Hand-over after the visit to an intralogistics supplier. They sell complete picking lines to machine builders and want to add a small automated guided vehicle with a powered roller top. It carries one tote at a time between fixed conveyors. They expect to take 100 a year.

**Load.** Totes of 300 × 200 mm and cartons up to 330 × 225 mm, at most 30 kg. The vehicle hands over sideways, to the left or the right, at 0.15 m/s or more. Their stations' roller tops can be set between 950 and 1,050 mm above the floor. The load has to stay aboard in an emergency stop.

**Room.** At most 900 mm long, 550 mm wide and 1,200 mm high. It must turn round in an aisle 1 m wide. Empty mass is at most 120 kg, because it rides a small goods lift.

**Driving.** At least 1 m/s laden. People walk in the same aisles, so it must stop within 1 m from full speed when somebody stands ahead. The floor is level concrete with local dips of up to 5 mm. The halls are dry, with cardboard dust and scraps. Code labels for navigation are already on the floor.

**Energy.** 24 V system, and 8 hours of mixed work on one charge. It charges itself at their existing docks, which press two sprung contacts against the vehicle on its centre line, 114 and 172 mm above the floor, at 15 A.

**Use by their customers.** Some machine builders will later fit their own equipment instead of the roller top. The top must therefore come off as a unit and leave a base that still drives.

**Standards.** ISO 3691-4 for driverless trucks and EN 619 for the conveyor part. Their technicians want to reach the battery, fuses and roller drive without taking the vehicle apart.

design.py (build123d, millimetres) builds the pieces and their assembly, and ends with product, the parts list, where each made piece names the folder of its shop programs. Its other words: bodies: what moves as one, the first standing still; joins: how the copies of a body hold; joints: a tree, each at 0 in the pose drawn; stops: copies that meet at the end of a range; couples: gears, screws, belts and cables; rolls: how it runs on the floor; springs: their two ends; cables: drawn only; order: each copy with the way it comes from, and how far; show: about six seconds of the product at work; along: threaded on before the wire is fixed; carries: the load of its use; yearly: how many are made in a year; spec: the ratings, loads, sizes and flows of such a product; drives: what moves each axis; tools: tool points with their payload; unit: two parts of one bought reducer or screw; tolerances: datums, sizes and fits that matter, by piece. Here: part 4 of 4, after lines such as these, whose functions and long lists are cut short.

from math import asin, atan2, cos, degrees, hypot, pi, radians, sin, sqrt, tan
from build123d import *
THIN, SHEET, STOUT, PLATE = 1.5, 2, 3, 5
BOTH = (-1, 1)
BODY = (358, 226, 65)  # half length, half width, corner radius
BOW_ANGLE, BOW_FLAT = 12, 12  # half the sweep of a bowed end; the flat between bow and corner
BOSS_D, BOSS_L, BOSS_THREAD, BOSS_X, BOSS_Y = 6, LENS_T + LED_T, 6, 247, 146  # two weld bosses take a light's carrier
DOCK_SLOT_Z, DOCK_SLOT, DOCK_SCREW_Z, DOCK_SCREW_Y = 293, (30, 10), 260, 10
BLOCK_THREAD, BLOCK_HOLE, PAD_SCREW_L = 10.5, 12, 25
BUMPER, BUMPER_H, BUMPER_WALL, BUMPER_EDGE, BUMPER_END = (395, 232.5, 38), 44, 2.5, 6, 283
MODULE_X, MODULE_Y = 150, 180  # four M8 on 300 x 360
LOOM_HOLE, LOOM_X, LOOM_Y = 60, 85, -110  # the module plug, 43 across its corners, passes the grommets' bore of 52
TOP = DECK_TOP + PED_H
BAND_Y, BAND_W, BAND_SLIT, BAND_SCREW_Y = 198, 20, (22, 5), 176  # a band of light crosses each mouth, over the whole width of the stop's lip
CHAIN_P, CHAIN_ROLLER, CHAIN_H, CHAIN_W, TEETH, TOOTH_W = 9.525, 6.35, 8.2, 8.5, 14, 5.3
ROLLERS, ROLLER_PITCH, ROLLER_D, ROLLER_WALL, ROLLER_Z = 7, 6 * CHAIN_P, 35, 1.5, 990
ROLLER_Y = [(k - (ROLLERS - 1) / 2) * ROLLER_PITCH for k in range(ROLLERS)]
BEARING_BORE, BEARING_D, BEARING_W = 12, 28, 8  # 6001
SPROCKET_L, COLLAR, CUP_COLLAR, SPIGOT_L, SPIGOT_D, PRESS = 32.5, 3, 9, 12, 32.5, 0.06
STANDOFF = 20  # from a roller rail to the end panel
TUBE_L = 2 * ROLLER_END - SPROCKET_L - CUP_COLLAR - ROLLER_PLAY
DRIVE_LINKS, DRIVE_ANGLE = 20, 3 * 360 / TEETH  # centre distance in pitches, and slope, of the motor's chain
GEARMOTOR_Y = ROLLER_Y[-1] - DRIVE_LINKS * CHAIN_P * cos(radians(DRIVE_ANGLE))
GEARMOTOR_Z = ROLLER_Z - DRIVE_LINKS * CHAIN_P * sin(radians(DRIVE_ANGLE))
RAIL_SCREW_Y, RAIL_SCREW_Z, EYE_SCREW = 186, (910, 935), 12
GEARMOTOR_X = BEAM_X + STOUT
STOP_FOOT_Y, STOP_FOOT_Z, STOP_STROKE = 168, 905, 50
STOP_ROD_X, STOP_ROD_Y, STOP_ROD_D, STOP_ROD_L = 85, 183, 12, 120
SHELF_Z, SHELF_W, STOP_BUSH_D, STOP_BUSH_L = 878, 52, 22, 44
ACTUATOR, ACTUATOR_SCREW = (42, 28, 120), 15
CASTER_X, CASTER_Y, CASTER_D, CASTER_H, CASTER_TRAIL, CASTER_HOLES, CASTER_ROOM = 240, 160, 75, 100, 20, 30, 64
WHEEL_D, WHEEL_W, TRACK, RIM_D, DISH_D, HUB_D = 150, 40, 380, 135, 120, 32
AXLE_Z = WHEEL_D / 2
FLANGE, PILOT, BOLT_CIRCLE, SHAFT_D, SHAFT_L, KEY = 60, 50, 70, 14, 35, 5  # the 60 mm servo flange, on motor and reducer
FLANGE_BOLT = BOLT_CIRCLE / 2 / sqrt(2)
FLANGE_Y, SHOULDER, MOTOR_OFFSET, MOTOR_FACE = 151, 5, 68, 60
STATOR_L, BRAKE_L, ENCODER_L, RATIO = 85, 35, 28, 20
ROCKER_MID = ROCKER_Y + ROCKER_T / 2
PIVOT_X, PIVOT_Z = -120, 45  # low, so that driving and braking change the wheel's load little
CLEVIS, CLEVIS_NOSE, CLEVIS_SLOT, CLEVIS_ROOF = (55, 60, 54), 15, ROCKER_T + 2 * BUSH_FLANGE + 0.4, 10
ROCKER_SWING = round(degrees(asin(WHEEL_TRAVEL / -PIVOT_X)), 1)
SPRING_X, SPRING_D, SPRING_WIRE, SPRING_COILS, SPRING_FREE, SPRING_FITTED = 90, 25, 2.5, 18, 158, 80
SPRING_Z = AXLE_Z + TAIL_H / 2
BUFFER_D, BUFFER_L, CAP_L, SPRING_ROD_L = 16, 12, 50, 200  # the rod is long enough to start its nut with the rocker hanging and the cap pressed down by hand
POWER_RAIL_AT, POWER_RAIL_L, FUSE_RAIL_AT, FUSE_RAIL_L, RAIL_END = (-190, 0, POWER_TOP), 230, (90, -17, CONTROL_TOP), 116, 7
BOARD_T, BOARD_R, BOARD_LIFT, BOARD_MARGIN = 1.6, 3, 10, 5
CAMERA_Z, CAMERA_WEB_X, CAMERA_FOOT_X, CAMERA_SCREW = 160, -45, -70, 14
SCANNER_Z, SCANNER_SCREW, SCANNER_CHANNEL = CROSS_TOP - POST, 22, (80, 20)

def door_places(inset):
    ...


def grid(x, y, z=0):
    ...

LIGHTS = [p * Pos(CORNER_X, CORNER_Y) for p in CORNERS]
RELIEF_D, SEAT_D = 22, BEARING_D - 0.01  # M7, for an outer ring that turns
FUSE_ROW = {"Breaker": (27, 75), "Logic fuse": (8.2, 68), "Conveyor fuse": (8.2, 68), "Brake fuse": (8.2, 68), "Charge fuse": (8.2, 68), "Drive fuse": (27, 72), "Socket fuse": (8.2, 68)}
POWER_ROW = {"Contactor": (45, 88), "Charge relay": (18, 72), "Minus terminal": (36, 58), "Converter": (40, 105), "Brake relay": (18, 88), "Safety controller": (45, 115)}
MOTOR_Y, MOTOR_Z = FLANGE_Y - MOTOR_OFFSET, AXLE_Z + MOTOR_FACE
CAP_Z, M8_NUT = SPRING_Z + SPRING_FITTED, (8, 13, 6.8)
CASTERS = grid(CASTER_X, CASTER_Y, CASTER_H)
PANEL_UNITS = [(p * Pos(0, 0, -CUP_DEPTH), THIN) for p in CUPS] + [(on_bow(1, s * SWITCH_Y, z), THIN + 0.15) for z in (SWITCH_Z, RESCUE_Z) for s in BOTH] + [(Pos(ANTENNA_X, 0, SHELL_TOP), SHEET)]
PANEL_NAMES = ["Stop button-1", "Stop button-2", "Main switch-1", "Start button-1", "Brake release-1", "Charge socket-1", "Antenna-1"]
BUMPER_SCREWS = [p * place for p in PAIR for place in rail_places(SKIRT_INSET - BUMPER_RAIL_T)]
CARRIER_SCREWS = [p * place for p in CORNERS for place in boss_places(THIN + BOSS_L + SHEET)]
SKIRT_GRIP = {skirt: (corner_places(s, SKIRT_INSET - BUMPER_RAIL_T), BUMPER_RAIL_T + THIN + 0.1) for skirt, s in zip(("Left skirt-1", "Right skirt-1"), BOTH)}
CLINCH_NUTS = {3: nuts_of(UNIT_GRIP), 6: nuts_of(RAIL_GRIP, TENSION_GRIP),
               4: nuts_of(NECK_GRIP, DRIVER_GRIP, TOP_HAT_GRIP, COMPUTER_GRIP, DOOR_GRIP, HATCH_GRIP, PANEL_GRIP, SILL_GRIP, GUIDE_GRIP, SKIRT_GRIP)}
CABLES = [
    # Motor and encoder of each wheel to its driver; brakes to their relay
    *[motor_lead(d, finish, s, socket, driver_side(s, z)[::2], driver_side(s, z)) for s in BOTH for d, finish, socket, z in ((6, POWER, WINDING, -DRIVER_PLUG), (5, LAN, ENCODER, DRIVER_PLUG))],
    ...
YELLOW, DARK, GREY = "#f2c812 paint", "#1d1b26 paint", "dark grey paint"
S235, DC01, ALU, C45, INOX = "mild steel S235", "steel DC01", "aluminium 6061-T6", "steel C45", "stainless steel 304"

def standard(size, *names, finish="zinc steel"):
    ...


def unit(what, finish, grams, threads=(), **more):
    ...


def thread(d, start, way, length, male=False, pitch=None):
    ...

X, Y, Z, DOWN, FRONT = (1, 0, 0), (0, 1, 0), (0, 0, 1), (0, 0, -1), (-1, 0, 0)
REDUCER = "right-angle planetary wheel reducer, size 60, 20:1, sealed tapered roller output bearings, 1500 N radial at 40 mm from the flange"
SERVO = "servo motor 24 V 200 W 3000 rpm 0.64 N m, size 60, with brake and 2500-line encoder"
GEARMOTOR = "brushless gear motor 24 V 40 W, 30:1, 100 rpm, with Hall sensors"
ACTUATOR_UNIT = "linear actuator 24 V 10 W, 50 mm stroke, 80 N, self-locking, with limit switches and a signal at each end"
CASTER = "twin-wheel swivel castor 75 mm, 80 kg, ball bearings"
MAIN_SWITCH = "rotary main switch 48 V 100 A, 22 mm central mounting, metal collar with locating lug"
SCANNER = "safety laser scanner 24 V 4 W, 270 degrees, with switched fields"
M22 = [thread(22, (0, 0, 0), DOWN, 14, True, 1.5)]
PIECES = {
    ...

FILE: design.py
    "Caster fork": unit(CASTER, "zinc steel", 240),
    "Caster wheel": unit(CASTER, "#7a3524 rubber", 90),
    "Reducer housing": unit(REDUCER, "aluminium", 1150, [thread(5, at, DOWN, 12) for at in grid(FLANGE_BOLT, FLANGE_BOLT)]
                            + [thread(5, (MOTOR_FACE, y, z - MOTOR_OFFSET), FRONT, 12) for y, z, _ in grid(FLANGE_BOLT, FLANGE_BOLT)]),
    "Reducer output": unit(REDUCER, "steel", 430, [thread(5, (0, 0, SHAFT_L), DOWN, 14)]),
    "Reducer input": unit(REDUCER, "steel", 120),
    "Motor stator": unit(SERVO, "black paint", 720),
    "Motor rotor": unit(SERVO, "steel", 330),
    "Motor brake": unit(SERVO, "dark grey paint", 380),
    "Motor encoder": unit(SERVO, "black plastic", 70),
    "Gearmotor": unit(GEARMOTOR, "black paint", 1150, [thread(5, at, Z, 12) for at in grid(FLANGE_BOLT, FLANGE_BOLT)]),
    "Gearmotor shaft": unit(GEARMOTOR, "steel", 50),
    "Actuator case": unit(ACTUATOR_UNIT, "aluminium", 240, [thread(4, (s * ACTUATOR_SCREW, 0, 0), DOWN, 10) for s in BOTH]),
    "Actuator rod": unit(ACTUATOR_UNIT, "stainless steel", 50, [thread(5, (0, 0, STOP_FOOT_Z - SHELF_Z), DOWN, 12)]),
    # The connecting links go in from the front, in the outer row through the rail's windows; their clips face the chain guard
    "Roller chain": unit("roller chain ISO 606 06B-1, 26 links, with a connecting link 15 wide", "blackened steel", 100, material="steel"),
    "Motor chain": unit(f"roller chain ISO 606 06B-1, {2 * DRIVE_LINKS + TEETH} links, with a connecting link 15 wide", "blackened steel", 210, material="steel"),
    "Battery": unit("LiFePO4 battery pack 25.6 V 40 Ah, 80 A, with 100 A fuse, protection board, thermistor, handles and shrouded socket", "#27508c paint", 9600),
    "Battery plug": unit("keyed and latching battery plug 100 A, two poles and signal pins, finger-proof", "grey plastic", 80),
    "Power rail": unit(f"top-hat rail EN 60715 35 x 7.5, {POWER_RAIL_L} long", "zinc steel", 78, material="steel"),
    "Fuse rail": unit(f"top-hat rail EN 60715 35 x 7.5, {FUSE_RAIL_L} long", "zinc steel", 39, material="steel"),
    "Breaker": unit("DC circuit breaker 80 A, rail clip", "white plastic", 160),
    "Drive fuse": unit("fuse holder with 32 A gG fuse, rail clip", "light grey plastic", 110),
    "Conveyor fuse": unit("fuse terminal with 7.5 A blade fuse, rail clip", "light grey plastic", 20),
    "Logic fuse": unit("fuse terminal with 7.5 A blade fuse, rail clip", "light grey plastic", 20),
    "Brake fuse": unit("fuse terminal with 2 A blade fuse, rail clip", "light grey plastic", 20),
    "Charge fuse": unit("fuse terminal with 20 A blade fuse, rail clip", "light grey plastic", 20),
    "Socket fuse": unit("fuse terminal with 20 A blade fuse, rail clip", "light grey plastic", 20),
    "Contactor": unit("two-pole DC contactor 24 V 80 A, with mirror contact and precharge resistor, rail clip", "dark grey plastic", 450),
    "Charge relay": unit("relay 24 V 30 A, rail clip", "orange plastic", 90),
    "Brake relay": unit("two-channel relay 24 V 6 A, force-guided contacts in series, rail clip", "yellow plastic", 110),
    "Minus terminal": unit("distribution terminal block 125 A, rail clip", "blue plastic", 110),
    "Converter": unit("DC-DC converter 18 to 36 V in, 24 V 120 W out, rail clip", "aluminium", 420),
    "Safety controller": unit("configurable safety controller 24 V 5 W, PL d, with two encoder inputs and delayed outputs, rail clip", "yellow plastic", 280),
    "Servo driver": unit("servo driver 24 V, 15 A, 35 A peak, CANopen, with two-channel STO, logic supply input and braking resistor", "black paint", 420),
    "Roller driver": unit("brushless motor driver 24 V 5 A", "black paint", 150),
    "Module plug": unit("keyed 12-pole module plug and socket, 10 A", "grey plastic", 70),
    "Shell plug": unit("keyed 24-pole shell plug and socket, 20 A", "grey plastic", 80),
    "Computer": unit("fanless navigation computer 24 V 15 W", "aluminium", 600, material="aluminium"),
    "Radio": unit("Wi-Fi client 3 W, powered over Ethernet", "dark grey paint", 150),
    "Inertial unit": unit("inertial unit 5 V, serial", "red paint", 30),
    "Buzzer": unit("buzzer 24 V 30 mA", "black plastic", 20),
    "Floor camera": unit("floor code camera 4 W with ring light, powered over Ethernet", "black paint", 180, [thread(3, at, DOWN, 7) for at in grid(CAMERA_SCREW, CAMERA_SCREW)]),
    "Laser scanner": unit(SCANNER, "#24120f plastic", 250, [thread(4, at, Z, 8) for at in grid(SCANNER_SCREW, SCANNER_SCREW)]),
    "Scanner lamp": unit(SCANNER, "#3cf0a0 plastic", 1),
    "Dock sensor": unit("infrared docking sensor 24 V 1 W", "black plastic", 30, [thread(3, (THIN - BODY[0], s * DOCK_SCREW_Y, DOCK_SCREW_Z), X, 6.5) for s in BOTH]),
    "Data unit": unit("optical data unit 24 V 1 W", "black plastic", 50),
    "Light barrier": unit("through-beam photoelectric sensor 24 V, emitter or receiver", "black plastic", 25, [thread(3, (s * EYE_SCREW, 0, 0), Z, 7) for s in BOTH]),
    "Band barrier": unit(f"through-beam photoelectric sensor 24 V with a light band {BAND_W} wide, emitter or receiver", "black plastic", 35, [thread(3, (s * EYE_SCREW, 0, 0), Z, 7) for s in BOTH]),
    "Light strip": unit("LED strip 24 V 1 W in silicone, self-adhesive", "white plastic", 8),
    "Floor light": unit("LED strip 24 V 2 W, violet, self-adhesive", "#6a4cff plastic", 12),
    "Switch strip": unit("safety switch strip, four wires, 1 mm travel, self-adhesive", "grey rubber", 33),
    "Stop button": unit("emergency stop button 22 mm with locating lug, two break contacts, 24 V 3 A", "red plastic", 50, M22),
    "Main switch": unit(MAIN_SWITCH, "red plastic", 30, M22),
    "Main switch body": unit(MAIN_SWITCH, "grey plastic", 130),
    "Start button": unit("start and reset push button 22 mm with locating lug, 24 V 3 A", "green plastic", 25, M22),
    "Brake release": unit("key switch 22 mm with locating lug, one make and two break contacts, 24 V 3 A", "black plastic", 55, M22),
    "Charge socket": unit("finger-proof charging socket 22 mm with locating lug, 30 V 20 A, with two pilot pins that its cap bridges", "black plastic", 30, M22),
    "Antenna": unit("Wi-Fi antenna, M22 stud", "black plastic", 50, M22),
    "Panel nut": unit("panel nut M22x1.5", "black plastic", 2, [thread(22, (0, 0, 0), Z, 4, False, 1.5)]),
    "Deck grommet": unit(f"grommet for a {LOOM_HOLE} mm hole in 3 mm sheet", "black rubber", 9, material="rubber"),
    "Tray grommet": unit(f"grommet for a {LOOM_HOLE} mm hole in 2 mm sheet", "black rubber", 8, material="rubber"),
    "Shell grommet": unit("grommet for a 16 mm hole in 2 mm sheet", "black rubber", 1, material="rubber"),
    "Cable clip": unit("locking cable clip, self-adhesive", "white plastic", 2),
    "Weld nut": unit("weld nut DIN 929 M8", GREY, 6, [thread(8, (0, 0, -0.9), Z, 6.5)], material=S235),
    "Weld boss": unit(f"flanged weld standoff with inside thread M4, {BOSS_D} x {BOSS_L}", YELLOW, 1.8, [thread(4, (0, 0, BOSS_L), DOWN, BOSS_THREAD)], material=S235),
    "Pivot screw": unit("shoulder screw ISO 7379 12 x 60, M10, hardened and ground", "blackened steel", 79, [thread(10, (0, 0, -CLEVIS[1]), DOWN, 16, True)], material="steel"),
    "Shaft key": unit("parallel key DIN 6885 B 5 x 5 x 22", "steel", 4, material="steel"),
    "Sprocket key": unit("parallel key DIN 6885 B 4 x 4 x 14", "steel", 2, material="steel"),

    # The screws of casters, drives, rollers and stops are set with medium threadlocker
    **standard("BEARING 6001", "Bearing inner ring", "Bearing outer ring", finish="steel"),
    **standard("ISO4762 M3x6", "Unit screw", "Board screw"),
    **standard("ISO4762 M3x8", "Camera screw", "Barrier screw"),
    **standard("ISO4762 M4x8", "Scanner screw"),
    **standard("ISO4762 M4x12", "Bush screw", "Actuator screw"),
    **standard("ISO4762 M4x14", "Block screw"),
    **standard("ISO4762 M5x16", "Motor screw", "Wheel screw"),
    **standard("ISO4762 M5x20", "Reducer screw"),
    **standard("ISO4762 M8x20", "Module screw"),
    **standard("ISO7380 M3x6", "Dock screw", finish="blackened steel"),
    **standard("ISO7380 M4x6", "Control screw", "Top-hat screw", "Skin screw", "Carrier screw"),
    **standard("ISO7380 M4x6", "Door screw", "Panel screw", finish="blackened steel"),
    **standard("ISO7380 M4x8", "Driver screw", "Skirt screw", "Hatch screw", "Guide screw", "Drip screw"),
    **standard("ISO7380 M4x8", "Neck screw", finish="blackened steel"),
    **standard("ISO7380 M4x12", "Bumper screw", finish="blackened steel"),
    **standard("ISO7380 M5x8", "Tray screw", "Battery screw"),
    **standard("ISO7380 M5x10", "Bracket screw", "Blade screw", "Gearmotor screw"),
    **standard("ISO7380 M6x10", "Rail screw"),
    **standard("ISO7380 M6x12", "Caster screw", "Tension screw"),
    **standard("ISO7380 M8x16", "Clevis screw", "Deck screw", "Axle screw"),
    **standard(f"ISO10642 M4x{PAD_SCREW_L}", "Pad screw", finish="brass"),
    **standard("ISO4032 M4", "Pad nut", finish="brass"),
    **standard("ISO4026 M4x8", "Set screw"),
    **standard("ISO4032 M8", "Rod nut"),
    **standard("ISO7040 M8", "Preload nut"),
    **standard("ISO7040 M10", "Pivot nut"),
    **standard("ISO7089 M4", "Bush washer"),
    **standard("ISO7089 M5", "Tray washer"),
    **standard("ISO7089 M6", "Tension washer"),
    **standard("ISO7089 M8", "Module washer"),
    **standard("ISO7089 M10", "Pivot washer"),
    **standard(f"ISO4017 M8x{SPRING_ROD_L}", "Spring rod"),
    **standard("ISO2338 6x10", "Dowel", finish="steel"),
    **standard("CLINCH M3", "Clinch nut M3"),
    **standard("CLINCH M4", "Clinch nut M4"),
    **standard("CLINCH M6", "Clinch nut M6"),
    **standard(f"STANDOFF M3x{BOARD_LIFT}", "Board standoff"),
    **standard(f"STANDOFF M4x{STANDOFF}", "Skin standoff"),
}


def some(name, first, last=None):
    return [f"{name}-{k}" for k in range(first, (last or first) + 1)]


def share(name, k, each):
    """The copies of a piece that belong to the k-th of several like groups."""
    return some(name, (k - 1) * each + 1, k * each)


def nth(k, *names):
    return [f"{name}-{k}" for name in names]


# ---------------------------------------------------------------- bodies, joins and joints

SIDES = [(1, -1, "left"), (2, 1, "right")]
ARMS = {k: f"{side.capitalize()} rocker-1" for k, s, side in SIDES}
TWO, FOUR, SEVEN = (1, 2), range(1, 5), range(1, ROLLERS + 1)

BODIES = {"chassis": ["Base plate-1"], "conveyor shaft": nth(1, "Gearmotor shaft", "Sprocket key", "Motor sprocket", "Set screw")}
for k, s, side in SIDES:
    BODIES[f"{side} rocker"] = ([ARMS[k]] + nth(k, "Reducer housing", "Motor stator", "Motor brake", "Motor encoder")
                                + share("Pivot bush", k, 2) + share("Reducer screw", k, 4) + share("Motor screw", k, 4))
    BODIES[f"{side} wheel"] = nth(k, "Wheel hub", "Tyre", "Reducer output", "Shaft key", "End washer", "Wheel screw")
    BODIES[f"{side} rotor"] = nth(k, "Motor rotor", "Reducer input") + nth(k + 2, "Shaft key")
    BODIES[f"{side} stop"] = nth(k, "Stop blade", "Actuator rod") + share("Stop rod", k, 2) + share("Blade screw", k, 3)
for k in FOUR:
    BODIES[f"caster fork {k}"] = nth(k, "Caster fork")
    BODIES[f"caster wheel {k}"] = share("Caster wheel", k, 2)
for k in SEVEN:
    BODIES[f"roller {k}"] = nth(k, "Roller tube", "Roller sprocket", "End cup") + share("Bearing outer ring", k, 2)


def join(many, to, how):
    return [[copy, to, how] for copy in many]


JOINS = [
    # Chassis and pedestal frame: MIG fillets and projection-welded nuts. Shell, deck, pedestal skin and chain guard: TIG. Weld bosses: capacitor discharge.
    # A lens is sealed on its lap with clear transfer tape. LED strips and switch strips stick by the tape on their backs.
    *join(some("Caster bridge", 1, 4) + some("Screw tab", 1, 8) + some("Post", 1, 4) + some("Rib", 1, 4) + some("Battery stand", 1, 2), "Base plate-1", "weld"),
    *join(some("Battery stand", 1, 2), "Battery tray-1", "weld"), ["Battery plug-1", "Battery-1", "snap"],
    *[j for k in FOUR for j in join(nth(k, "Caster bridge", "Rib"), f"Post-{k}", "weld")], ["Scanner bracket-1", "Cross tube-1", "weld"],
    *[j for k in TWO for j in join(share("Post", k, 2) + share("Screw tab", k + 4, 2), f"Cross tube-{k}", "weld") + join([f"Post-{k}", f"Post-{k + 2}"] + share("Weld nut", k, 4), f"Top rail-{k}", "weld")],
    *[j for k in TWO for j in join(some("Sill", 1, 2) + ["Motor beam-1", f"Stop shelf-{k}"], f"Side frame-{k}", "weld")],
    *[j for k in TWO for j in join(some("Sill", 1, 2) + [f"Side frame-{k}"], f"Pedestal skin-{k}", "weld")],
    *join(some("Stop shelf", 1, 2), "Motor beam-1", "weld"), some("Pedestal skin", 1, 2) + ["weld"], ["Chain guard-1", "Guide-1", "weld"],
    *join(["Shell top-1", "Button cup-1", "Button cup-2"] + some("Weld boss", 1, 8), "Shell wall-1", "weld"), ["Neck-1", "Shell top-1", "weld"], ["Deck edge-1", "Deck plate-1", "weld"],
    *join(["Seam trim-1"] + some("Lens", 1, 4), "Shell wall-1", "glue"), *[nth(k, "Light strip", "Light carrier") + ["glue"] for k in FOUR],
    *[nth(k, "Switch strip", "Bumper rail") + ["glue"] for k in TWO],
    *join(some("Floor light", 1, 2), "Base plate-1", "glue"), *join(some("Cable clip", 1, 2), "Side frame-1", "glue"),
    *join(nth(1, *POWER_ROW), "Power rail-1", "snap"), *join(nth(1, *FUSE_ROW), "Fuse rail-1", "snap"),
    # Clinch nuts and standoffs are keyed in by the sheet that flows into their groove
    *[[f"Clinch nut M{m}-{k}", sheet, "press"] for m, nuts in CLINCH_NUTS.items() for k, (sheet, _) in enumerate(nuts, 1)],
    *join(some("Dowel", 1, 2), "Deck plate-1", "press"), *join(some("Dowel", 3, 6), "Base plate-1", "press"),
    *join(some("Board standoff", 1, 6), "Control tray-1", "press"), *join(some("Board standoff", 7, 12), "Motor beam-1", "press"),
    *[j for k in TWO for j in join(share("Pivot bush", k, 2), ARMS[k], "press") + join(share("Skin standoff", k, 4), f"Roller rail-{k}", "press")],
    *[nth(k, "Tyre", "Wheel hub") + ["overmould"] for k in TWO],
    *[[f"Buffer-{k + 2}", f"Spring cap-{k}", "glue"] for k in TWO], *[[f"Buffer-{k}", f"Rod nut-{k}", "glue"] for k in TWO],
    *[j for k in SEVEN for j in join(nth(k, "Roller sprocket", "End cup"), f"Roller tube-{k}", "press")
      + [[ring, seat, "press"] for ring, seat in zip(share("Bearing outer ring", k, 2), nth(k, "Roller sprocket", "End cup"))]],
]


def hinge(name, on, moves, at, axis, **more):
    return {"name": name, "type": "hinge", "on": on, "moves": moves, "at": list(at), "axis": list(axis), **more}


JOINTS = [hinge("conveyor", "chassis", "conveyor shaft", (GEARMOTOR_X, GEARMOTOR_Y, GEARMOTOR_Z), X)]
JOINTS += [hinge(f"roller {k}", "chassis", f"roller {k}", (0, y, ROLLER_Z), X) for k, y in zip(SEVEN, ROLLER_Y)]
for k, s, side in SIDES:  # a wheel drops below the casters' level in a dip of the floor
    JOINTS += [hinge(f"{side} suspension", "chassis", f"{side} rocker", (PIVOT_X, s * ROCKER_MID, PIVOT_Z), (0, -1, 0), range=[-ROCKER_SWING, ROCKER_SWING]),
               hinge(f"{side} wheel", f"{side} rocker", f"{side} wheel", (0, s * TRACK / 2, AXLE_Z), (0, -1, 0)),
               hinge(f"{side} rotor", f"{side} rocker", f"{side} rotor", (0, s * MOTOR_Y, MOTOR_Z), Z),
               {"name": f"{side} stop", "type": "slide", "on": "chassis", "moves": f"{side} stop", "at": [0, s * STOP_ROD_Y, SHELF_Z], "axis": list(Z), "range": [0, STOP_STROKE]}]
for k, (x, y, z) in zip(FOUR, CASTERS):
    JOINTS += [hinge(f"caster swivel {k}", "chassis", f"caster fork {k}", (x, y, z - 14), Z),
               hinge(f"caster wheel {k}", f"caster fork {k}", f"caster wheel {k}", (x + CASTER_TRAIL, y, CASTER_D / 2), (0, -1, 0))]

# ---------------------------------------------------------------- order of assembly

def put(what, way=None, travel=30):
    return {"put": what if isinstance(what, list) else [what], **({"from": list(way), "travel": travel} if way else {})}


def via(what, *path):
    return {"put": what if isinstance(what, list) else [what], "path": [list(move) for move in path]}


def group(name, *steps):
    return {"group": name, "steps": list(steps)}


def both_ways(name, each, axis, travel=30, first=1):
    """Two steps: the copies on the minus side of an axis come from there, then those on the plus side."""
    return [put(some(name, first + k * each, first + k * each + each - 1), [s * a for a in axis], travel) for k, s in enumerate(BOTH)]


def clinched(name, *more):
    """A sheet with its clinch nuts pressed in, each from its own side."""
    ways = {}
    for m, nuts in CLINCH_NUTS.items():
        for k, (sheet, place) in enumerate(nuts, 1):
            if sheet == name:
                ways.setdefault(tuple(round(a, 4) for a in place.z_axis.direction), []).append(f"Clinch nut M{m}-{k}")
    return group(name.lower(), put(name), *[put(nuts, way, 10) for way, nuts in ways.items()], *more)


def through_window(what, x, y):
    """The way of a module screw or its washer."""
    return via(what, (0, 0, 130), (-x / 2, 0, 0), (0, y / 2, 0))


def drive_module(k, s, side):
    out, back = (0, s, 0), (0, -s, 0)
    return [
        group(f"{side} arm", put(ARMS[k]), *both_ways("Pivot bush", 1, Y, first=2 * k - 1)),
        group(f"{side} wheel", put(f"Wheel hub-{k}"), {"put": [f"Tyre-{k}"], "in_place": "poured"}),  # injection-moulded onto the primed rim
        group(f"{side} motor", put(nth(k, "Motor stator", "Motor rotor", "Motor brake", "Motor encoder")), put(f"Shaft key-{k + 2}", (s, 0, 0), 40)),
        group(f"{side} drive", put(nth(k, "Reducer housing", "Reducer output", "Reducer input")), put(f"Shaft key-{k}", Z, 60),
              put(f"@{side} arm", out, 70), put(share("Reducer screw", k, 4), out),
              put(f"@{side} motor", Z, 50), put(share("Motor screw", k, 4), Z, 170),
              put(f"@{side} wheel", out, 50), put(f"End washer-{k}", out), put(f"Wheel screw-{k}", out, 40),
              put(f"Clevis-{k}", Z, 60), put(f"Pivot screw-{k}", out, 100), put(f"Pivot washer-{k}", back), put(f"Pivot nut-{k}", back)),
        via(f"@{side} drive", (0, 0, 120), (0, s * 220, 0)),
    ]


def corner_lamp(k, place):
    """From inside the shell: the lens, then the strip on its carrier."""
    inward = tuple(-(place * Rot(0, 0, (BOW_ANGLE + 90) / 2)).x_axis.direction)
    return [put(f"Lens-{k}", inward, 40), group(f"light {k}", put(f"Light carrier-{k}"), put(f"Light strip-{k}", [-a for a in inward])), put(f"@light {k}", inward, 40),
            *[put(f"Carrier screw-{j + 1}", tuple(CARRIER_SCREWS[j].z_axis.direction), 20) for j in (2 * k - 2, 2 * k - 1)]]


def roller(k):
    return group(f"roller {k}", put(f"Roller tube-{k}"), put(f"Roller sprocket-{k}", FRONT), put(f"Roller axle-{k}", X, 360), put(f"End cup-{k}", X),
                 *[step for j, way in ((2 * k - 1, FRONT), (2 * k, X)) for step in (put(nth(j, "Bearing inner ring", "Bearing outer ring"), way), put(f"Axle spacer-{j}", way))])


OUTER_CHAINS, INNER_CHAINS = some("Roller chain", 1, ROLLERS - 1)[1::2], some("Roller chain", 1, ROLLERS - 1)[::2] + ["Motor chain-1"]

ORDER = [
    *[clinched(f"Top rail-{k}", put(share("Weld nut", k, 4), DOWN, 60)) for k in TWO],
    put("Base plate-1"), put(some("Battery stand", 1, 2), Z), put("Battery tray-1", Z), put(some("Post", 1, 4), Z), put(some("Screw tab", 1, 8), Z), *both_ways("Caster bridge", 2, X, 100), put(some("Rib", 1, 4), Z, 430),
    *both_ways("Cross tube", 1, X, 50), put(some("Screw tab", 9, 12), Z), put("Scanner bracket-1", FRONT, 50), put("@top rail-1", Z), put("@top rail-2", Z),
    *[put(nth(k, "Caster plate", "Caster fork") + share("Caster wheel", k, 2), DOWN, 100) for k in FOUR], put(some("Caster screw", 1, 16), DOWN, 120),
    put(some("Dowel", 3, 6), Z), put(some("Floor light", 1, 2), DOWN),
    put(some("Rod nut", 1, 2), Z, 170), put(some("Buffer", 1, 2), Z, 170),
    group("camera", put("Camera bracket-1"), put("Floor camera-1", X, 80), put(some("Camera screw", 1, 4), Z)),
    put("@camera", Z, 450), put(some("Tray screw", 5, 6), Z),
    put(nth(1, "Laser scanner", "Scanner lamp"), Z), put(some("Scanner screw", 1, 4), DOWN),
    *[step for side in SIDES for step in drive_module(*side)], put(some("Clevis screw", 1, 4), DOWN), put(some("Spring rod", 1, 2), DOWN, 230),
    put(some("Spring", 1, 2), Z, 150), put(some("Buffer", 3, 4), Z, 150), put(some("Spring cap", 1, 2), Z, 150), put(some("Preload nut", 1, 2), Z, 70),
    clinched("Power tray-1", put(some("Servo driver", 1, 2), Z, 200), put(some("Driver screw", 1, 8), FRONT),
             put(nth(1, "Power rail", "Buzzer"), Z), put(some("Top-hat screw", 1, 2) + some("Unit screw", 15, 16), Z), put(nth(1, *POWER_ROW), Z, 200)),
    via("@power tray-1", (0, 0, 5), (-320, 0, 0)), put(some("Tray washer", 1, 4), Z), put(some("Tray screw", 1, 4), Z),
    clinched("Control tray-1", put(some("Board standoff", 1, 6), DOWN), put("Tray grommet-1", Z, 20),
             put(nth(1, "Computer", "Radio", "Inertial unit", "Shell plug", "Control board", "Fuse rail"), Z),
             put(some("Control screw", 5, 8) + some("Unit screw", 1, 6) + some("Board screw", 1, 6) + some("Top-hat screw", 3, 4), Z, 60), put(nth(1, *FUSE_ROW), Z, 100)),
    put("@control tray-1", Z, 120), put(some("Control screw", 1, 4), Z, 120),
    group("contacts", put("Contact block-1"), put(some("Contact pad", 1, 2), FRONT), put(some("Pad screw", 1, 4), FRONT), put(some("Pad nut", 1, 4), X), put(some("Pad nut", 5, 8), X),
          put("Contact bracket-1", X), put(some("Block screw", 1, 2), X)),
    put("@contacts", FRONT, 80), put(some("Bracket screw", 1, 2), Z, 220),
    clinched("Shell wall-1"), clinched("Shell top-1"),
    group("shell", put("@shell wall-1"), via("Button cup-1", (0, 30, 0), (0, 0, 200)), via("Button cup-2", (0, -30, 0), (0, 0, 200)),
          *[put(f"Weld boss-{k}", tuple(p.z_axis.direction)) for k, p in enumerate(CARRIER_SCREWS, 1)], put("@shell top-1", Z), put("Neck-1", Z),
          put("Seam trim-1", DOWN, 150), *[step for k, p in zip(FOUR, LIGHTS) for step in corner_lamp(k, p)],
          *[step for k, (name, (p, _)) in enumerate(zip(PANEL_NAMES, PANEL_UNITS))
            for step in (put(name, tuple(p.z_axis.direction), 80), put(f"Panel nut-{k + 1}", tuple(-p.z_axis.direction), 45))],
          via("Main switch body-1", tuple(-15 * PANEL_UNITS[2][0].z_axis.direction), (-40, 0, 0), (0, 0, -260)), put("Shell grommet-1", Z, 20),
          put(some("Data unit", 1, 2), Z), put(some("Unit screw", 11, 14), Z), via("Dock sensor-1", (10, 0, 0), (0, 0, -200)), put(some("Dock screw", 1, 2), FRONT)),
    put("@shell", Z, 380), put(some("Neck shim", 1, 2), Z, 50), *both_ways("Neck screw", 4, Y),
    *[clinched(skirt) for skirt in SKIRT_GRIP], *[via(f"@{side} skirt-1", (0, 0, -16), (0, s * 260, 0)) for k, s, side in SIDES], *both_ways("Skirt screw", 2, Y),
    *[step for k, e in zip(TWO, BOTH) for step in (
        group(f"bumper {k}", put(f"Bumper rail-{k}"), put(f"Switch strip-{k}", (e, 0, 0)), put(f"Bumper-{k}", (e, 0, 0), 120)), put(f"@bumper {k}", (e, 0, 0), 100))],
    *[put(f"Bumper screw-{k}", tuple(p.z_axis.direction), 60) for k, p in enumerate(BUMPER_SCREWS, 1)],
    put("Battery-1", X, 320), put(some("Battery screw", 1, 2), X, 60), put("Battery plug-1", X, 70),
    put("Battery door-1", X), *[put(f"Door screw-{k}", tuple(p.z_axis.direction)) for k, p in zip(FOUR, door_places(0))],
    clinched("Deck plate-1", put("Deck edge-1", DOWN), put(some("Dowel", 1, 2), Z), put("Deck grommet-1", Z, 20)),
    put("@deck plate-1", Z), put(some("Deck screw", 1, 4), Z), put("Hatch cover-1", Z), put(some("Hatch screw", 1, 4), Z),

    *[clinched(name) for name in some("Side frame", 1, 2) + some("Sill", 1, 2)],
    clinched("Motor beam-1", put(some("Board standoff", 7, 12), FRONT)),
    *[group(f"stop {k}", put(f"Stop blade-{k}"), put(share("Stop rod", k, 2), DOWN), put(share("Blade screw", k, 3)[:2], Z)) for k in TWO],
    *[clinched(f"Roller rail-{k}", put(share("Skin standoff", k, 4), (-s, 0, 0))) for k, s, _ in SIDES],
    group("front guide", put("Guide-1"), put("Chain guard-1", DOWN, 60)),
    group("gearmotor", put(nth(1, "Gearmotor", "Gearmotor shaft")), put("Motor plate-1", FRONT, 40), put(some("Gearmotor screw", 1, 4), FRONT),
          put("Sprocket key-1", Z, 40), put("Motor sprocket-1", FRONT, 60), put("Set screw-1", (0, -1, 0))),
    *[roller(k) for k in SEVEN],
    group("pedestal", put("@side frame-1"), put("@sill-1", FRONT, 80), put("@sill-2", X, 80), put("@motor beam-1", Y, 60), put("@side frame-2", Y, 60),
          via("Stop shelf-1", (0, 60, 0), (0, 0, 100)), via("Stop shelf-2", (0, -60, 0), (0, 0, 100)), *both_ways("Pedestal skin", 1, Y, 230), put(some("Cable clip", 1, 2), Y, 60),
          *[via(share("Stop bush", k, 2), (0, 0, 46), (0, -s * 20, 0), (0, 0, 90)) for k, s, _ in SIDES], put(some("Bush washer", 1, 16), Z, 100), put(some("Bush screw", 1, 16), Z, 100),
          *[put(nth(k, "Actuator case", "Actuator rod"), DOWN, 50) for k in TWO], put(some("Actuator screw", 1, 4), Z, 100),
          *[step for k in TWO for step in (put(f"@stop {k}", Z, 170), put(f"Blade screw-{3 * k}", Z, 100))],
          put("@gearmotor", X, 380), put(some("Tension washer", 1, 4), X, 350), put(some("Tension screw", 1, 4), X, 350),
          put(nth(1, "Conveyor board", "Roller driver", "Module plug"), X, 350), put(some("Board screw", 7, 12) + some("Unit screw", 7, 10), X, 350),
          put("Drip tray-1", Z, 200), put(some("Drip screw", 1, 4), Z, 200),
          put("@roller rail-1", Z, 170), put("@roller rail-2", Z, 170), put(share("Rail screw", 1, 2) + share("Rail screw", 3, 2), FRONT), put(share("Rail screw", 2, 2) + share("Rail screw", 4, 2), X),
          *[put(f"@roller {k}", Z, 100) for k in SEVEN], *both_ways("Axle screw", ROLLERS, X),
          *[{"put": [chain], "in_place": "opened"} for chain in OUTER_CHAINS + INNER_CHAINS],
          put(some("Light barrier", 1, 4) + some("Band barrier", 1, 4), Z, 40), *both_ways("Barrier screw", 8, X),
          *both_ways("End panel", 1, X), *both_ways("Skin screw", 8, X), put("@front guide", Z, 120), put("Guide-2", Z, 120), put(some("Guide screw", 1, 6), Z)),
    put("@pedestal", Z), *[through_window(name, x, y) for k, (x, y, _) in zip(FOUR, grid(MODULE_X, MODULE_Y)) for name in nth(k, "Module washer", "Module screw")],
    *both_ways("Access panel", 1, Y), *both_ways("Panel screw", 6, Y),
]

PAYLOAD = 30  # kg


def end_piece_fits(collar):
    """The bearing seat and the spigot of a roller's end piece, whose collar is at this z."""
    return {"features": [{"at": [SEAT_D / 2, 0, BEARING_W / 2], "size": "JS7"}, {"at": [(SPIGOT_D + PRESS) / 2, 0, collar + SPIGOT_L / 2], "size": "js7"}]}


TOLERANCES = {
    "Roller sprocket": end_piece_fits(SPROCKET_L),
    "End cup": end_piece_fits(CUP_COLLAR),
    "Roller tube": {"features": [{"at": [SPIGOT_D / 2, 0, z], "size": "H7"} for z in (SPIGOT_L / 2, TUBE_L - SPIGOT_L / 2)]},
}

product = {
    "name": "Roller-top AGV",
    "yearly": 100,
    "pieces": PIECES,
    "bodies": BODIES,
    "joins": JOINS,
    "tolerances": TOLERANCES,
    "joints": JOINTS,
    "stops": [stop for k, s, side in SIDES for stop in (
        {"joint": f"{side} suspension", "at": -ROCKER_SWING, "between": [ARMS[k], f"Buffer-{k}"]},
        {"joint": f"{side} suspension", "at": ROCKER_SWING, "between": [ARMS[k], f"Buffer-{k + 2}"]},
        # An actuator is stopped by its own limit switches just before these ends
        *[{"joint": f"{side} stop", "at": end, "between": nth(k, "Actuator rod", "Actuator case")} for end in (0, STOP_STROKE)])],
    "springs": [{"copy": f"Spring-{k}", "from": [f"{side} rocker", [SPRING_X, s * ROCKER_MID, SPRING_Z]], "to": ["chassis", [SPRING_X, s * ROCKER_MID, CAP_Z]]} for k, s, side in SIDES],
    "couples": [
        *[{"follows": f"{side} rotor", "drive": f"{side} wheel", "ratio": -s * RATIO, "between": nth(k, "Reducer input", "Reducer output"), "unit": True} for k, s, side in SIDES],
        {"follows": f"roller {ROLLERS}", "drive": "conveyor", "between": [f"Roller sprocket-{ROLLERS}", "Motor sprocket-1"], "belt": "Motor chain-1"},
        *[{"follows": f"roller {k}", "drive": f"roller {k + 1}", "between": some("Roller sprocket", k, k + 1), "belt": f"Roller chain-{k}"} for k in range(ROLLERS - 1, 0, -1)],
    ],
    "rolls": {"along": list(FRONT), "wheels": [[f"{side} wheel", f"Tyre-{k}"] for k, s, side in SIDES] + [[f"caster wheel {k}", *share("Caster wheel", k, 2)] for k in FOUR]},
    "drives": [
        # Wheels: 0.64 N m (1.9 peak) x 20 x 0.9, 3000 rpm / 20. Rollers: 0.127 N m x 30 x 0.8, 100 rpm.
        *[{"joint": f"{side} wheel", "by": nth(k, "Motor stator", "Motor rotor"), "rated": 11, "peak": 33, "speed": 900, "brake": True} for k, s, side in SIDES],
        {"joint": "conveyor", "by": nth(1, "Gearmotor", "Gearmotor shaft"), "rated": 3, "peak": 4.5, "speed": 600},
        *[{"joint": f"{side} stop", "by": nth(k, "Actuator case", "Actuator rod"), "rated": 50, "peak": 80, "speed": 50} for k, s, side in SIDES],
    ],
    "tools": [{"on": "Roller axle-4", "at": [0, 0, ROLLER_Z + ROLLER_D / 2], "payload_kg": PAYLOAD}],  # the load lies on all seven turning tubes
    "carries": [{"on": some("Roller tube", 1, ROLLERS), "newtons": 10 * PAYLOAD}],
    # Rails
    #   Battery 25.6 V with its own 100 A fuse: plug, main switch, the 80 A breaker, then five fuses, on 10 mm2. The greatest draw is 67 A for 2 s.
    #   Charging in the dock, 15 A on 4 mm2: from the pads through the charge relay, which the control board shuts there, and the 20 A charge fuse to the breaker.
    #   Charging by cable, 15 A on 4 mm2: from the rear socket through its own 20 A fuse, by the orange wire, to the battery's side of the main switch. With that off, a charger reaches the pack alone.
    #   Drive rail 25.6 V, fuse 32 A gG, contactor pole 1 with precharge: two servo drivers (10 A each at rated torque, 30 A for 2 s), on 6 mm2 red and blue wires.
    #   Conveyor rail 25.6 V, fuse 7.5 A, contactor pole 2: module plug, then roller driver (2.5 A) and conveyor board (1.3 A), on 1.5 mm2.
    #   Brake rail 25.6 V, fuse 2 A, ahead of the contactor: both brakes (0.3 A each) through the brake relay's two contacts, or through the key switch.
    #   Logic rail 24 V 5 A from the converter, fuse 7.5 A: computer, which feeds camera and radio over Ethernet (0.9 A), safety controller with scanner, coils and the drivers' logic (1 A), control board (0.7 A).
    #   5 V 0.5 A and 3.3 V from regulators on each board: controller, CAN, inertial unit.
    # Loads and sensors
    #   Wheel motors and encoders: the servo driver of that side, by the orange and green loops. Brakes: the brake relay, by the black loops.
    #   Each driver's yellow cable from the safety controller: logic supply, stop command, two STO channels, and its encoder's counts back.
    #   Gearmotor with its Hall sensors: roller driver, orange cable; speed and direction come from the conveyor board, grey cable.
    #   Stop actuators: one H-bridge and two end inputs each on the conveyor board, black cables. Light barriers and band barriers: its supply and inputs, grey cables.
    #   The rollers turn only while the stop on the station's side reports down. It rises its first 40 mm only while the band over it (y 188 to 208; the blade lies from 192 to 208) is clear.
    #   From there, timed from the lower end signal, the band is muted: the lip itself passes through it, which tests that sensor at each transfer.
    #   A load is home when both beams are dark and that band is clear; it is gone when beams and band are clear and the station reports it by the data unit.
    #   The vehicle drives only after one of these two, and while both stops report up. A setting drops both conditions for a base without its pedestal.
    #   Scanner data, floor camera, radio: computer, green cables. Computer, servo drivers, battery and conveyor board: CAN from the control board, grey cables. Each board ends the bus with 120 ohms.
    #   Inertial unit, dock sensor, data units, safety state: inputs of the control board. Buzzer, charge relay, lights: its switched outputs. There is no fan.
    #   The shell's leads unplug on the control tray: buttons, key switch and socket at the shell plug, the others at the board and the radio.
    # Safety circuit, yellow cables, two channels
    #   Every stop is a ramp of 1.2 m/s2 by the motors, which charge the battery. At standstill, or at once if the ramp is missed, the safety controller takes STO and drops the brake relay.
    #   Laden, the ramp asks 83 N of each tyre: a friction of 0.3 on the level, 0.33 in a dip of 5. Stopping distances count on 1 m/s2, which 0.31 gives even at full droop, and on 30 ms to the ramp.
    #   Scanner: that stop alone, 0.81 m from full speed with its 70 ms of response, in a field of 1 m. The vehicle goes on by itself 2 s after the field is clear.
    #   The controller picks the field by both wheels' speeds, down to a short one for docking.
    #   By the same speeds it holds curves to 0.1 g sideways.
    #   Stop buttons, switch strips, key switch, and the charging socket's pilot loop, which is open while its cap is off: the contactor drops too, and only the start button resets them.
    #   Mirror contacts of contactor and brake relay are read back.
    #   Backward and in docking the controller holds the speed to 0.15 m/s: 16 mm to a stop. After its signal a bumper gives 21: the rib's 26, less 4 folded and 1 for the strip.
    #   On the spot it holds the turn to 20 deg/s: 1.3 deg to a stop, or 8 mm sideways at a corner, which a bumper gives from x = 323 outward.
    #   The flanks have no crush, so in such a turn (0.4 J) the drivers are held to 6 N m, 110 N at a bumper's end, and a wheel that lags ends the turn.
    #   The key switch lifts both brakes with the drives off, so that the vehicle can be pushed; with a flat pack, a charger on the rear socket feeds it.
    "cables": CABLES,
    "order": ORDER,
    "show": [
        {"move": {"left stop": STOP_STROKE, "right stop": STOP_STROKE}, "seconds": 1},
        {"move": {"roll": 300}, "seconds": 1.3},
        {"move": {"left stop": 0}, "seconds": 1},
        {"move": {"conveyor": 1080}, "seconds": 1.8, "steady": True},
        {"move": {"left stop": STOP_STROKE}, "seconds": 1},
        {"move": {"roll": 0}, "seconds": 2.4},
    ],
    # Mean power: 85 W standing with the brakes lifted, 53 W more for half the time on the move, 64 W for a twentieth in transfer. The pack gives 920 Wh of its 1024.
    "spec": {"grams": 94000, "size": [2 * BUMPER[0], 2 * BUMPER[1], TOP], "volts": 24, "watts": 115, "run_hours": 8},
}
